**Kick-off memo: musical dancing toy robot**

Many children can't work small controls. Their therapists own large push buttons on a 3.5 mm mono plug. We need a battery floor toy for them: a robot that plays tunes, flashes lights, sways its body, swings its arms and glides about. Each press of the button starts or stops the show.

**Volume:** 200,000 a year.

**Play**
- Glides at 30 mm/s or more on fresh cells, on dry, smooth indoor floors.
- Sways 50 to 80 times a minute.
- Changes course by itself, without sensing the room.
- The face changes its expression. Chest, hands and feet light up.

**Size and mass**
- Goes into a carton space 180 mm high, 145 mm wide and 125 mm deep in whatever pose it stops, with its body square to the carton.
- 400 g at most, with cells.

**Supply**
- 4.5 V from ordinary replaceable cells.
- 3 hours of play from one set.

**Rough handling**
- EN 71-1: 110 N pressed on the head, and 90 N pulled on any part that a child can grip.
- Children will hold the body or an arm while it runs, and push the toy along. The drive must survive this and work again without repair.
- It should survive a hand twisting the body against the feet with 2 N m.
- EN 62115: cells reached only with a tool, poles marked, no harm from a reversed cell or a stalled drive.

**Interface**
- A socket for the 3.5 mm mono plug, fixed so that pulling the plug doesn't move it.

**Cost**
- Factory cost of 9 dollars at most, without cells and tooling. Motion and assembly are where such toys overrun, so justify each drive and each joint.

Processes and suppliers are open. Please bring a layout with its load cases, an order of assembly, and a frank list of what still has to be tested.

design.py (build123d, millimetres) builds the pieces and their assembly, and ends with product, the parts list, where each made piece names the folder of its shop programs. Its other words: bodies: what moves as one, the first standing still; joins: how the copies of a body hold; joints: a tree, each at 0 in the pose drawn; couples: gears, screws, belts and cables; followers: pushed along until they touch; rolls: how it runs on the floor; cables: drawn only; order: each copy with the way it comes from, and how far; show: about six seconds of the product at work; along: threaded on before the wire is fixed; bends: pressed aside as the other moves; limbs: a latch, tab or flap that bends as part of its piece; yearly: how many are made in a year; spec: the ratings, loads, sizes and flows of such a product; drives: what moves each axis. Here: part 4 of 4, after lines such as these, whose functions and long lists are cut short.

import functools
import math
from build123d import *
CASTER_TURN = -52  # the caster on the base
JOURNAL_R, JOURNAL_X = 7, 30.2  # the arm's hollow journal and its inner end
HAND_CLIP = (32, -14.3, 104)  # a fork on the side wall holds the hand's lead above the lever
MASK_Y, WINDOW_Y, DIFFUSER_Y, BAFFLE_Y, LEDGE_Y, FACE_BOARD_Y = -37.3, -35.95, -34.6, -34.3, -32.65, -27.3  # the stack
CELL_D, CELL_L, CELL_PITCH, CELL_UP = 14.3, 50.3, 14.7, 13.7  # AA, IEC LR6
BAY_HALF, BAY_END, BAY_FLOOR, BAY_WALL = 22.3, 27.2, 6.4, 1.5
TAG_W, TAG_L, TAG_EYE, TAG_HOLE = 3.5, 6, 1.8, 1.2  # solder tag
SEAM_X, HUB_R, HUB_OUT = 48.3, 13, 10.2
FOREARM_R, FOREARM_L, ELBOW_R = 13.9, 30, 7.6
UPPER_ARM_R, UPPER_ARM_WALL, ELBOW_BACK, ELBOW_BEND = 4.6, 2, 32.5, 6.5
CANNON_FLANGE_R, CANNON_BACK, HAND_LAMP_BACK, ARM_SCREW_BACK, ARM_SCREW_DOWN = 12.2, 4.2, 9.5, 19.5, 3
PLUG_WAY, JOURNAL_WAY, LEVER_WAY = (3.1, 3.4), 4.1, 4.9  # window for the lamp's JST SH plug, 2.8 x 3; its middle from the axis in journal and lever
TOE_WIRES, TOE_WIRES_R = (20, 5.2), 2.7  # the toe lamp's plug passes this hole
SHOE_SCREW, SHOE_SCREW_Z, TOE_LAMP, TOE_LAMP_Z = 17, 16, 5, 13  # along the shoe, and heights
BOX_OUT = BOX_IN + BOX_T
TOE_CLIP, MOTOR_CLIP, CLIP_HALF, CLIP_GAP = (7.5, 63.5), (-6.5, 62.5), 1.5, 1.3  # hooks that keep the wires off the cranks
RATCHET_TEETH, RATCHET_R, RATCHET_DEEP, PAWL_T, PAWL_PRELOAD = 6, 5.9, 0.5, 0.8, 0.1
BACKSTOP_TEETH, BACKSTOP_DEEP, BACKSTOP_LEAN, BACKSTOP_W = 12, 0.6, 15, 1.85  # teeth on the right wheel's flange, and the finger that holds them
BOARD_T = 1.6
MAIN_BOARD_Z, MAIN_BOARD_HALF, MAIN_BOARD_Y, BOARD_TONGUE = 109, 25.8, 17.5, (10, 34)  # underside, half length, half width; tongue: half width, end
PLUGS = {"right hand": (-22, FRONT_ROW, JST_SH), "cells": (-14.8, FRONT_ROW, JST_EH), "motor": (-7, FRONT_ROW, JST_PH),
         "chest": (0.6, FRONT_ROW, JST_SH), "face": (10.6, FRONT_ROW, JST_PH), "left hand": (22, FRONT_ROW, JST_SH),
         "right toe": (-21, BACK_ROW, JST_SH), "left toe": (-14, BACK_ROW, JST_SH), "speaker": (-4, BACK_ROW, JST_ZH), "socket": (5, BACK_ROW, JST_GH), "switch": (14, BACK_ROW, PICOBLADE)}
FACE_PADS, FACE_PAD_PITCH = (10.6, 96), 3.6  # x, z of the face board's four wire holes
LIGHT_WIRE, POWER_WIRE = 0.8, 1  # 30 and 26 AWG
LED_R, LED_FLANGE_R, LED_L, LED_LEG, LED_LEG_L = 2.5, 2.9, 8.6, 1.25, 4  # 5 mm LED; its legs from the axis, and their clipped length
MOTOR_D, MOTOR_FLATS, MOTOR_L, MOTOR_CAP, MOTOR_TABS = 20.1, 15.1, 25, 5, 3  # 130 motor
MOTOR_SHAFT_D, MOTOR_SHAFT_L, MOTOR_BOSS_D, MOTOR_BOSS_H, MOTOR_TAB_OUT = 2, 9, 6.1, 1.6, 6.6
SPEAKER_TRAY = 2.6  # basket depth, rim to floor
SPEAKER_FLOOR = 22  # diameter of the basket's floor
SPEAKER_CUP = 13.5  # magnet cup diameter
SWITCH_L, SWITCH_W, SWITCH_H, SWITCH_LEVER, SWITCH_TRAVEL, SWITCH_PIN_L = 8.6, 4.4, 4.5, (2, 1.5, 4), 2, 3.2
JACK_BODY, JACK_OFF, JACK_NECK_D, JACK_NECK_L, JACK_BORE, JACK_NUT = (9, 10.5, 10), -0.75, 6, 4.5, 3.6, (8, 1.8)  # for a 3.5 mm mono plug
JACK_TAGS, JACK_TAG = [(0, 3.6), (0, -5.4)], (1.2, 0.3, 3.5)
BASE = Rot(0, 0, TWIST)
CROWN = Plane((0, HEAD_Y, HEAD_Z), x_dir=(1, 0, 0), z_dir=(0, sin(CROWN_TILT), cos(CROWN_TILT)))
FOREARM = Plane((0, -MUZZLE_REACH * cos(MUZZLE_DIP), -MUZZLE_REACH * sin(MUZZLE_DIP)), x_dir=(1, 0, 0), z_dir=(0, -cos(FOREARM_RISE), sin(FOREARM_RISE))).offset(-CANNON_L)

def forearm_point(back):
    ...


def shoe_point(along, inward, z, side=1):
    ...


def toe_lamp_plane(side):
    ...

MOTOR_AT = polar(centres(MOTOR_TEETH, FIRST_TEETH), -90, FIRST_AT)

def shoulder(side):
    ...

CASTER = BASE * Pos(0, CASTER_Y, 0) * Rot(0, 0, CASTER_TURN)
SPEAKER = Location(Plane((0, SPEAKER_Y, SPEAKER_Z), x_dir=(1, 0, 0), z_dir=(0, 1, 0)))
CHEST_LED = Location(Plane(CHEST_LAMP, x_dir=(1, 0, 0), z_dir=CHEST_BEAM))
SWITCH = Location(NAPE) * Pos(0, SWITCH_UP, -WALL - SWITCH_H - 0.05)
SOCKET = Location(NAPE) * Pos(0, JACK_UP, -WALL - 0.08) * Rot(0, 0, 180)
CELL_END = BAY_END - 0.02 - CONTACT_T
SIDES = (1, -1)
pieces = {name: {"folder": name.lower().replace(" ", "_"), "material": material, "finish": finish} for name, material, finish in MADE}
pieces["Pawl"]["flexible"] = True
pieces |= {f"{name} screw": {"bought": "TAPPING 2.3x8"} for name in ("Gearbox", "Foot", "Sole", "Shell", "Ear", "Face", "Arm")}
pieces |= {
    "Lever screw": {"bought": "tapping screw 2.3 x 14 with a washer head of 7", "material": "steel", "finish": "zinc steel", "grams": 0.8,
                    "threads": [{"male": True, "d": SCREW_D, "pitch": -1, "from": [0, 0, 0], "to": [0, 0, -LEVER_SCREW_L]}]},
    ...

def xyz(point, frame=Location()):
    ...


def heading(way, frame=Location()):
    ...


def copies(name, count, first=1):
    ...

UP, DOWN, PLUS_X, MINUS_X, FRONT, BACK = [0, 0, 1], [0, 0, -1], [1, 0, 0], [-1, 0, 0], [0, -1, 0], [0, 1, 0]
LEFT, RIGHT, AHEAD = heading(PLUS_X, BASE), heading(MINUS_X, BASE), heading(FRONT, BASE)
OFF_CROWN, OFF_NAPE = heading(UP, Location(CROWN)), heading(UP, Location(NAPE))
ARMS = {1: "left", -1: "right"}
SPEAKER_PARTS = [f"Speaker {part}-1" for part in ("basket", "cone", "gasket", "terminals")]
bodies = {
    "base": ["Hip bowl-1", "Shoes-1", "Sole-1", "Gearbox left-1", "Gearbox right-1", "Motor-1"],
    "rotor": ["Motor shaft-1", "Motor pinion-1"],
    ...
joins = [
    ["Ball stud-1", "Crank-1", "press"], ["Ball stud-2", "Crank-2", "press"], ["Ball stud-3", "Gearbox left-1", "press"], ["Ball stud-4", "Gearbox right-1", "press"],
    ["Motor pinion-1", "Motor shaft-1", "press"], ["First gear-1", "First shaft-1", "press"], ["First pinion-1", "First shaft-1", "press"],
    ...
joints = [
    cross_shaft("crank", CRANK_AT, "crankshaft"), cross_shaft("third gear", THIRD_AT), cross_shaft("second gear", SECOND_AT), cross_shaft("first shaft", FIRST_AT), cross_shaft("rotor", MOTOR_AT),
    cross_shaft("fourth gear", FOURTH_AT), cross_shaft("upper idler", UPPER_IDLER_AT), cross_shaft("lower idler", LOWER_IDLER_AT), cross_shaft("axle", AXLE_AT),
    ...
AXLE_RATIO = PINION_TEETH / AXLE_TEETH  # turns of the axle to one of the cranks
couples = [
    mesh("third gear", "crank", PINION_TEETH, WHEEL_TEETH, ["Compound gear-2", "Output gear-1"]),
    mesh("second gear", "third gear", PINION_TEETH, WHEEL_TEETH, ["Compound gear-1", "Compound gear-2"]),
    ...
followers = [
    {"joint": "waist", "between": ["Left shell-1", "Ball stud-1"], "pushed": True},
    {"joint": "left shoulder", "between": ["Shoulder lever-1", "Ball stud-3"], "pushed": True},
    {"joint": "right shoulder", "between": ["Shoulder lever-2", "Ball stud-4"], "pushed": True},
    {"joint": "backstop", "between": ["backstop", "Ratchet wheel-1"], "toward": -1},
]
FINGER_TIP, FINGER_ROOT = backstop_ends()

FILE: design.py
limbs = [{"name": "backstop", "of": "Gearbox right-1", "box": [[-BOX_OUT - BACKSTOP_W - 0.2, FINGER_ROOT[0] - 2, FINGER_TIP[1] - 0.5], [-BOX_OUT - 0.1, FINGER_TIP[0] + 0.3, FINGER_ROOT[1] - 0.5]],
          "at": [-BOX_OUT - BACKSTOP_W / 2, FINGER_ROOT[0] - PAWL_T / 2, FINGER_ROOT[1] - 0.5], "axis": MINUS_X, "range": [0, 4]}]


# ---------------------------------------------------------------- wiring
def stop(point, way, frame=Location(), body="upper body"):
    return [body, xyz(point, frame), heading(way, frame)]


def on_base(point, way):
    return stop(point, way, BASE, "base")


def plug_point(plug, pin):
    """Where a wire leaves one of the main board's plugs; pins count in half pitches from its middle."""
    x, y, (pitch, high) = PLUGS[plug]
    return x + pin * pitch / 2, y, MAIN_BOARD_Z + BOARD_T + high


def lead(size, plug, pin, *stops):
    """A wire from the main board."""
    x, y, z = plug_point(plug, pin)
    colour = "red" if pin == (-3 if plug == "face" else -1) else "black"
    return {"d": size, "finish": f"{colour} plastic", "through": [stop((x, y, MAIN_BOARD_Z + BOARD_T), UP), stop((x, y, z), UP), *stops]}


def over_front(plug, pin):
    """A bow from a plug over the board's front edge; it gives the slack to plug it in."""
    (x, y, z), edge = plug_point(plug, pin), -MAIN_BOARD_Y - 4.5
    return [stop((x, (y + edge) / 2, z + 4.5), FRONT), stop((x, edge, z), DOWN), stop((x, edge, MAIN_BOARD_Z - 4), DOWN)]


def over_back(plug, pin):
    """The same over the back edge, under the cells' bay."""
    x, y, z = plug_point(plug, pin)
    return [stop((x, y + 3.2, z + 3), BACK), stop((x, MAIN_BOARD_Y - 2.5, 116.8), (0, 1, -0.6)), stop((x, MAIN_BOARD_Y + 4, MAIN_BOARD_Z + 1.5), (0, 0.3, -1))]


def cell_lead(pin):
    (x, y, z), tag, crown = plug_point("cells", pin), BAY_FLOOR + TAG_EYE - TAG_L, Location(CROWN)
    if pin < 0:
        return lead(POWER_WIRE, "cells", pin, stop((x, y - 4, z + 3.5), FRONT), stop((-CELL_PITCH, -CELL_END - 0.2, -4), UP, crown), stop((-CELL_PITCH, -CELL_END - 0.2, BAY_FLOOR - TAG_L), UP, crown))
    return lead(POWER_WIRE, "cells", pin, stop((x + 3, y + 3, z + 6), (1, 1, 0.3)), stop((14, -6, tag + 1), (1, 0.4, 0), crown), stop((20, 8, tag + 1), BACK, crown),
                stop((CELL_PITCH, CELL_END - 3, tag), BACK, crown), stop((CELL_PITCH, CELL_END, tag), BACK, crown))


def switch_lead(pin):
    return lead(LIGHT_WIRE, "switch", pin, *over_back("switch", pin), stop((9.5 + pin, 25.5 + pin / 2, 107), (-1, 0.3, 0.1)), stop((1 + pin, 28.8, 108.8), (-0.8, 0.7, 0.2)),
                stop(((1 - pin) * SWITCH_TRAVEL / 2, 0, -SWITCH_PIN_L), (0, 0.3, 1), SWITCH))


def socket_lead(pin):
    x, y = JACK_TAGS[pin < 0]
    return lead(LIGHT_WIRE, "socket", pin, *over_back("socket", pin), stop((x + JACK_TAG[0] / 2, y, -JACK_BODY[2] - 2.5), MINUS_X, SOCKET))


def speaker_lead(pin):
    x, pad = plug_point("speaker", pin)[0], (pin * SPEAKER_CUP * 0.1, -(SPEAKER_FLOOR + SPEAKER_CUP) / 4)
    return lead(LIGHT_WIRE, "speaker", pin, *over_back("speaker", pin), stop((x, 13, 96), DOWN), stop((pin - 1, 13, 88), DOWN), stop((*pad, -9.5), UP, SPEAKER), stop((*pad, -SPEAKER_TRAY - 1.3), UP, SPEAKER))


def chest_lead(pin):
    return lead(LIGHT_WIRE, "chest", pin, *over_front("chest", pin), stop((LED_LEG * pin, -14, 86), DOWN), stop((LED_LEG * pin, 0, -LED_LEG_L), UP, CHEST_LED))


def face_lead(pin):
    x, z = FACE_PADS[0] + pin * FACE_PAD_PITCH / 2, FACE_PADS[1]
    return lead(LIGHT_WIRE, "face", pin, *over_front("face", pin), stop((x, -21.5, z + 4), DOWN), stop((x, FACE_BOARD_Y + BOARD_T, z), FRONT))


def hand_lead(side, pin):
    """The right one has a loop that lies over the board: it is plugged in with its shell 70 mm off."""
    def in_arm(point, way, frame=Location()):
        return stop(point, way, shoulder(side) * frame, f"{ARMS[side]} arm")

    apart, out, down_arm, (x, y, z) = pin * side * 0.42, (side, 0, 0), forearm_point(ELBOW_BACK).normalized(), HAND_CLIP
    bow = [((27, y, 122), PLUS_X)]
    loop = [((-17, -11, 123), (1, 0.5, 0)), ((-11, -6, 122), BACK), ((-18, -1.5, 123), (-1, 0.2, 0)), ((-27, 4, 122), (-0.3, 1, 0)), ((-30, 11, 119), DOWN), ((-31, 4, 115), FRONT), ((-x, -9.5, 115), FRONT)]
    slack = [stop(Vector(point) + Vector(0, apart, apart), way) for point, way in (bow if side > 0 else loop)]
    return lead(LIGHT_WIRE, f"{ARMS[side]} hand", pin, *slack, *[stop((side * x, y + apart, z + up), DOWN) for up in (6, 0)], stop((side * 22.5, y + 2 + apart, 88), DOWN),
                in_arm((side * (JOURNAL_X - SEAM_X - 3), -LEVER_WAY, apart), out), in_arm((side * -9, -JOURNAL_WAY, apart), out),
                in_arm(down_arm * 12 - Vector(pin * 0.5, 0, 0), down_arm), in_arm((-pin * 0.6, 0.6, 2 - FOREARM_L), (0, 0.1, 1), Location(FOREARM)),
                in_arm((-pin, 1.6, -ARM_SCREW_BACK - 0.5), UP, Location(FOREARM)), in_arm((-pin * LED_LEG, 0, -HAND_LAMP_BACK - LED_LEG_L), UP, Location(FOREARM)))


def through_clip(side, at, apart):
    """A wire's way down through a clip on the gearbox; above it hangs the slack for the waist."""
    x, y = side * (BOX_OUT + CLIP_GAP / 2), at[0] + math.copysign(0.35, at[0]) + apart
    return [on_base((x, y, at[1] + up * (CLIP_HALF + 1)), DOWN) for up in (1, -1)]


def toe_lead(side, pin):
    (x, y), out, toe = TOE_WIRES, pin * side, toe_lamp_plane(side).x_dir
    plug = f"{ARMS[side]} toe"
    slack = [stop((3, 14, 79 + pin * 0.6), (1, 0, -0.4))] if side > 0 else [stop((-18 + pin * 0.6, 12, 82), DOWN)]
    return lead(LIGHT_WIRE, plug, pin, *over_back(plug, pin), stop((plug_point(plug, pin)[0], 12.5, 95), DOWN), *slack, *through_clip(side, TOE_CLIP, pin * 0.45),
                on_base((side * 17 + pin * 0.45, 7.5, 44), (side * 0.2, -0.05, -1)), on_base((side * x + pin * 0.6, y, 22), DOWN), on_base((side * x + pin * 0.6, y, 14), DOWN),
                on_base((side * 24.5 + pin * 0.6, 0.5, 9), (side * 0.6, -0.8, 0)), on_base(shoe_point(18, 2.5 - out, 12, side), toe),
                on_base(shoe_point(TOE_LAMP + LED_LEG_L, -out * LED_LEG, TOE_LAMP_Z, side), toe))


def motor_lead(pin):
    y, z = MOTOR_AT[0] + pin * MOTOR_TAB_OUT, MOTOR_AT[1]
    return lead(POWER_WIRE, "motor", pin, *over_front("motor", pin), stop((-16.5 + pin * 0.7, -14, 82), DOWN), *through_clip(-1, MOTOR_CLIP, pin * 0.55),
                on_base((-17, MOTOR_AT[0] + 2 * pin, 47), (-0.25, 0.2 * pin, -1)), on_base((-21, y, z + 5.5), DOWN), on_base((MOTOR_L / 2 - MOTOR_L - MOTOR_TABS, y, z), PLUS_X))


cables = [
    *[wire(pin) for wire in (cell_lead, switch_lead, socket_lead, speaker_lead, chest_lead, motor_lead) for pin in (-1, 1)],
    *[face_lead(pin) for pin in (-3, -1, 1, 3)],
    *[wire(side, pin) for wire in (hand_lead, toe_lead) for side in SIDES for pin in (-1, 1)],
]


# ---------------------------------------------------------------- order of assembly
def put(what, way, travel):
    return {"put": [what] if isinstance(what, str) else what, "from": way, "travel": travel}


def group(name, first, *steps):
    return {"group": name, "steps": [{"put": [first]}, *steps]}


def side_steps(side):
    """An arm is closed round its lamp and cannon; then arm, lever and ear go on their shell. The lamp's plug is passed through journal, shell and lever as each goes on."""
    hand, k, out, inward = ARMS[side], 1 if side > 0 else 2, [side, 0, 0], [-side, 0, 0]
    return [
        group(f"{hand} arm", f"{hand.title()} arm outer-1", put([f"LED-{k}", f"Cannon-{k}"], inward, 30), put(f"{hand.title()} arm inner-1", inward, 30), put(f"Arm screw-{k}", inward, 25)),
        group(f"{hand} side", f"{hand.title()} shell-1", put(f"@{hand} arm", out, 30), put(f"Shoulder lever-{k}", inward, 40), put(f"Clutch spring-{k + 2}", inward, 40),
              put(f"Lever screw-{k}", inward, 40), put(f"Ear ring-{k}", out, 20), put(f"Ear cap-{k}", out, 25), put(f"Ear screw-{k}", inward, 50)),
    ]


order = [
    group("right crank", "Crank-2", put("Ball stud-2", RIGHT, 12)),
    group("left crank", "Crank-1", put("Ball stud-1", LEFT, 12)),
    group("first shaft", "First shaft-1", put("First pinion-1", LEFT, 12)),
    group("crankshaft", "Output shaft-1", *[put(part, LEFT, 35) for part in ("Clutch spring-1", "Output gear-1", "Clutch disc-1")]),
    group("axle", "Output shaft-2", *[put(part, LEFT, 35) for part in ("Clutch spring-2", "Axle gear-1", "Axle clutch-1")]),
    # gears, dogs, journals, slots, the waist and the caster's pins and thrust ring are greased; the cranks go on in a jig that holds their studs half a turn apart
    group("gearbox", "Gearbox right-1",
          put("Ball stud-4", RIGHT, 12), put(copies("Gear pin", 5), LEFT, 20), put(["Motor-1", "Motor shaft-1"], LEFT, 40),
          *[put(gear, LEFT, 45) for gear in ("@axle", "Idler-2", "Idler-1", "Compound gear-3", "@crankshaft", "Compound gear-2", "Compound gear-1", "@first shaft")],
          put("Gearbox left-1", LEFT, 45), put(copies("Gearbox screw", 4), RIGHT, 15),
          *[put(outside, LEFT, 20) for outside in ("Motor pinion-1", "First gear-1", "@left crank", "Ball stud-3")], put("@right crank", RIGHT, 20)),
    group("caster", "Caster fork-1", put("Caster wheel-1", DOWN, 15), put("Caster pin-2", heading(MINUS_X, CASTER), 18)),
    group("drive wheel", "Drive wheel-1", put("Tyre-1", LEFT, 12)),
    group("ratchet wheel", "Ratchet wheel-1", put("Tyre-2", RIGHT, 12), put("Pawl-1", RIGHT, 12)),
    # the toe lamps' plugs go up through the bowl before the sole closes the shoes
    group("base", "Hip bowl-1",
          put("@gearbox", UP, 50), put(copies("Foot screw", 4), UP, 85), put("@drive wheel", LEFT, 30), put("@ratchet wheel", RIGHT, 30),
          {"put": ["Shoes-1"], "path": [[0, 0, -4.7], xyz((0, 6, -0.5), BASE), [0, 0, -30]]}, put(copies("Toe cap", 2), DOWN, 30), put(copies("LED", 2, 3), DOWN, 20),
          put("Sole-1", DOWN, 25), put(copies("Sole screw", 4), DOWN, 30), put("@caster", DOWN, 20), put("Caster pin-1", UP, 40)),
    *side_steps(1), *side_steps(-1),
    group("face", "Face mask-1", *[put(layer, BACK, 15) for layer in ("Window-1", "Diffuser-1", "Baffle-1", "Face board-1", copies("Face screw", 2))]),
    group("end contact", "End contact-1", put("Cell spring-3", heading(FRONT, Location(CROWN)), 10)),
    group("back bridge", "Bridge contact-1", put("Cell spring-1", heading(FRONT, Location(CROWN)), 10)),
    group("front bridge", "Bridge contact-2", put("Cell spring-2", heading(BACK, Location(CROWN)), 10)),
    group("crown", "Crown-1", *[put(what, OFF_CROWN, 40) for what in ("@end contact", "End contact-2", "@back bridge", "@front bridge")]),
    # the left shell lies in a nest with its seam upward and stays there; what goes into it is plugged in through the crown's opening
    {"put": ["@left side"]},
    *[put(what, MINUS_X, 70) for what in ("Main board-1", "LED-5", SPEAKER_PARTS, ["Switch-1", "Switch lever-1"], "Socket-1", "@face")],
    put("@base", MINUS_X, 110),  # motor and toes are plugged in on the board's free half
    put("@crown", MINUS_X, 70),  # then the cells, and the right hand from its shell
    put("@right side", MINUS_X, 70), put(copies("Shell screw", 3, 2), MINUS_X, 70), put("Shell screw-1", PLUS_X, 70),
    put("Socket nut-1", OFF_NAPE, 12),  # locked with a drop of lacquer
    group("chest", "Chest plate-1", put("Chest lens-1", BACK, 12)), put("@chest", FRONT, 45),
    *[put(cell, OFF_CROWN, 45) for cell in copies("Cell", 3)],
    put("Battery door-1", OFF_CROWN, 30), put(copies("Door screw", 2), OFF_CROWN, 30),  # each screw taps its way through the door's lip, and then stays in the door
]

product = {
    "name": "Musical dancing toy robot",
    "yearly": 200000,
    "pieces": pieces,
    "bodies": bodies,
    "joins": joins,
    "joints": joints,
    "couples": couples,
    "followers": followers,
    "limbs": limbs,
    # 130 motor on 4.5 V through its fuse and 108 : 1: 0.15 N m stalled, so the clutches slip first and set the peak; the dance asks 0.015
    "drives": [{"joint": "crank", "by": ["Motor-1", "Motor shaft-1"], "rated": 0.05, "peak": 0.07, "speed": 410}],
    "rolls": {"along": AHEAD, "wheels": [["axle", "Tyre-1", "Tyre-2"], ["caster wheel", "Caster wheel-1"]], "driven_by": "axle"},
    "bends": [["Pawl-1", "Ratchet wheel-1"]],
    # One rail: 4.5 V from three AA cells, 0.4 A running and 1 A as the motor starts, through a 1.1 A resettable fuse and a
    # pair of P-channel transistors that the slide switch works; off, it cuts the motor and all else. Every lead has its plug on the main board:
    # cells JST EH, motor PH 2-way, face PH 4-way, speaker ZH, socket GH, switch PicoBlade; only the five lamps share one, SH, with one pin-out.
    # Motor, 0.64 A stalled: a resettable fuse of its own that holds 0.25 A and trips at 0.5 A, a bridge of four 4 A transistors, "motor" plug, 26 AWG. Speaker, 0.25 A: one transistor behind the voice chip, "speaker" plug.
    # Brows, eyes, mouth, chest, hands and toes, 10 mA a lamp: a transistor for each of the six, their own plugs, 30 AWG.
    # Outside button: "socket" plug to an input; each press starts or stops the show. There are no brakes, encoders or sensors.
    "cables": cables,
    "order": order,
    "show": [
        {"move": {"switch": SWITCH_TRAVEL}, "seconds": 0.4},
        {"light": True, "seconds": 0.4},
        {"move": {"crank": -360, "caster swivel": -CASTER_TURN}, "seconds": 0.9, "steady": True},
        {"move": {"crank": -1440}, "seconds": 2.7, "steady": True},
        {"move": {"crank": -1152, "ratchet": 288 * AXLE_RATIO, "caster swivel": 180 - CASTER_TURN}, "seconds": 0.7, "steady": True},
        {"move": {"crank": -576, "ratchet": 864 * AXLE_RATIO}, "seconds": 1.4, "steady": True},
    ],
    "spec": {"size": [None, None, 160], "grams": 325, "volts": 4.5, "run_hours": 3,  # the mass, with cells, is an estimate
             "loads": [{"on": "Battery door-1", "newtons": 110, "way": DOWN},  # a child leans on the head: the compression test of EN 71-1
                       {"on": "Chest plate-1", "newtons": 90, "way": FRONT}]},  # and its tension test
}
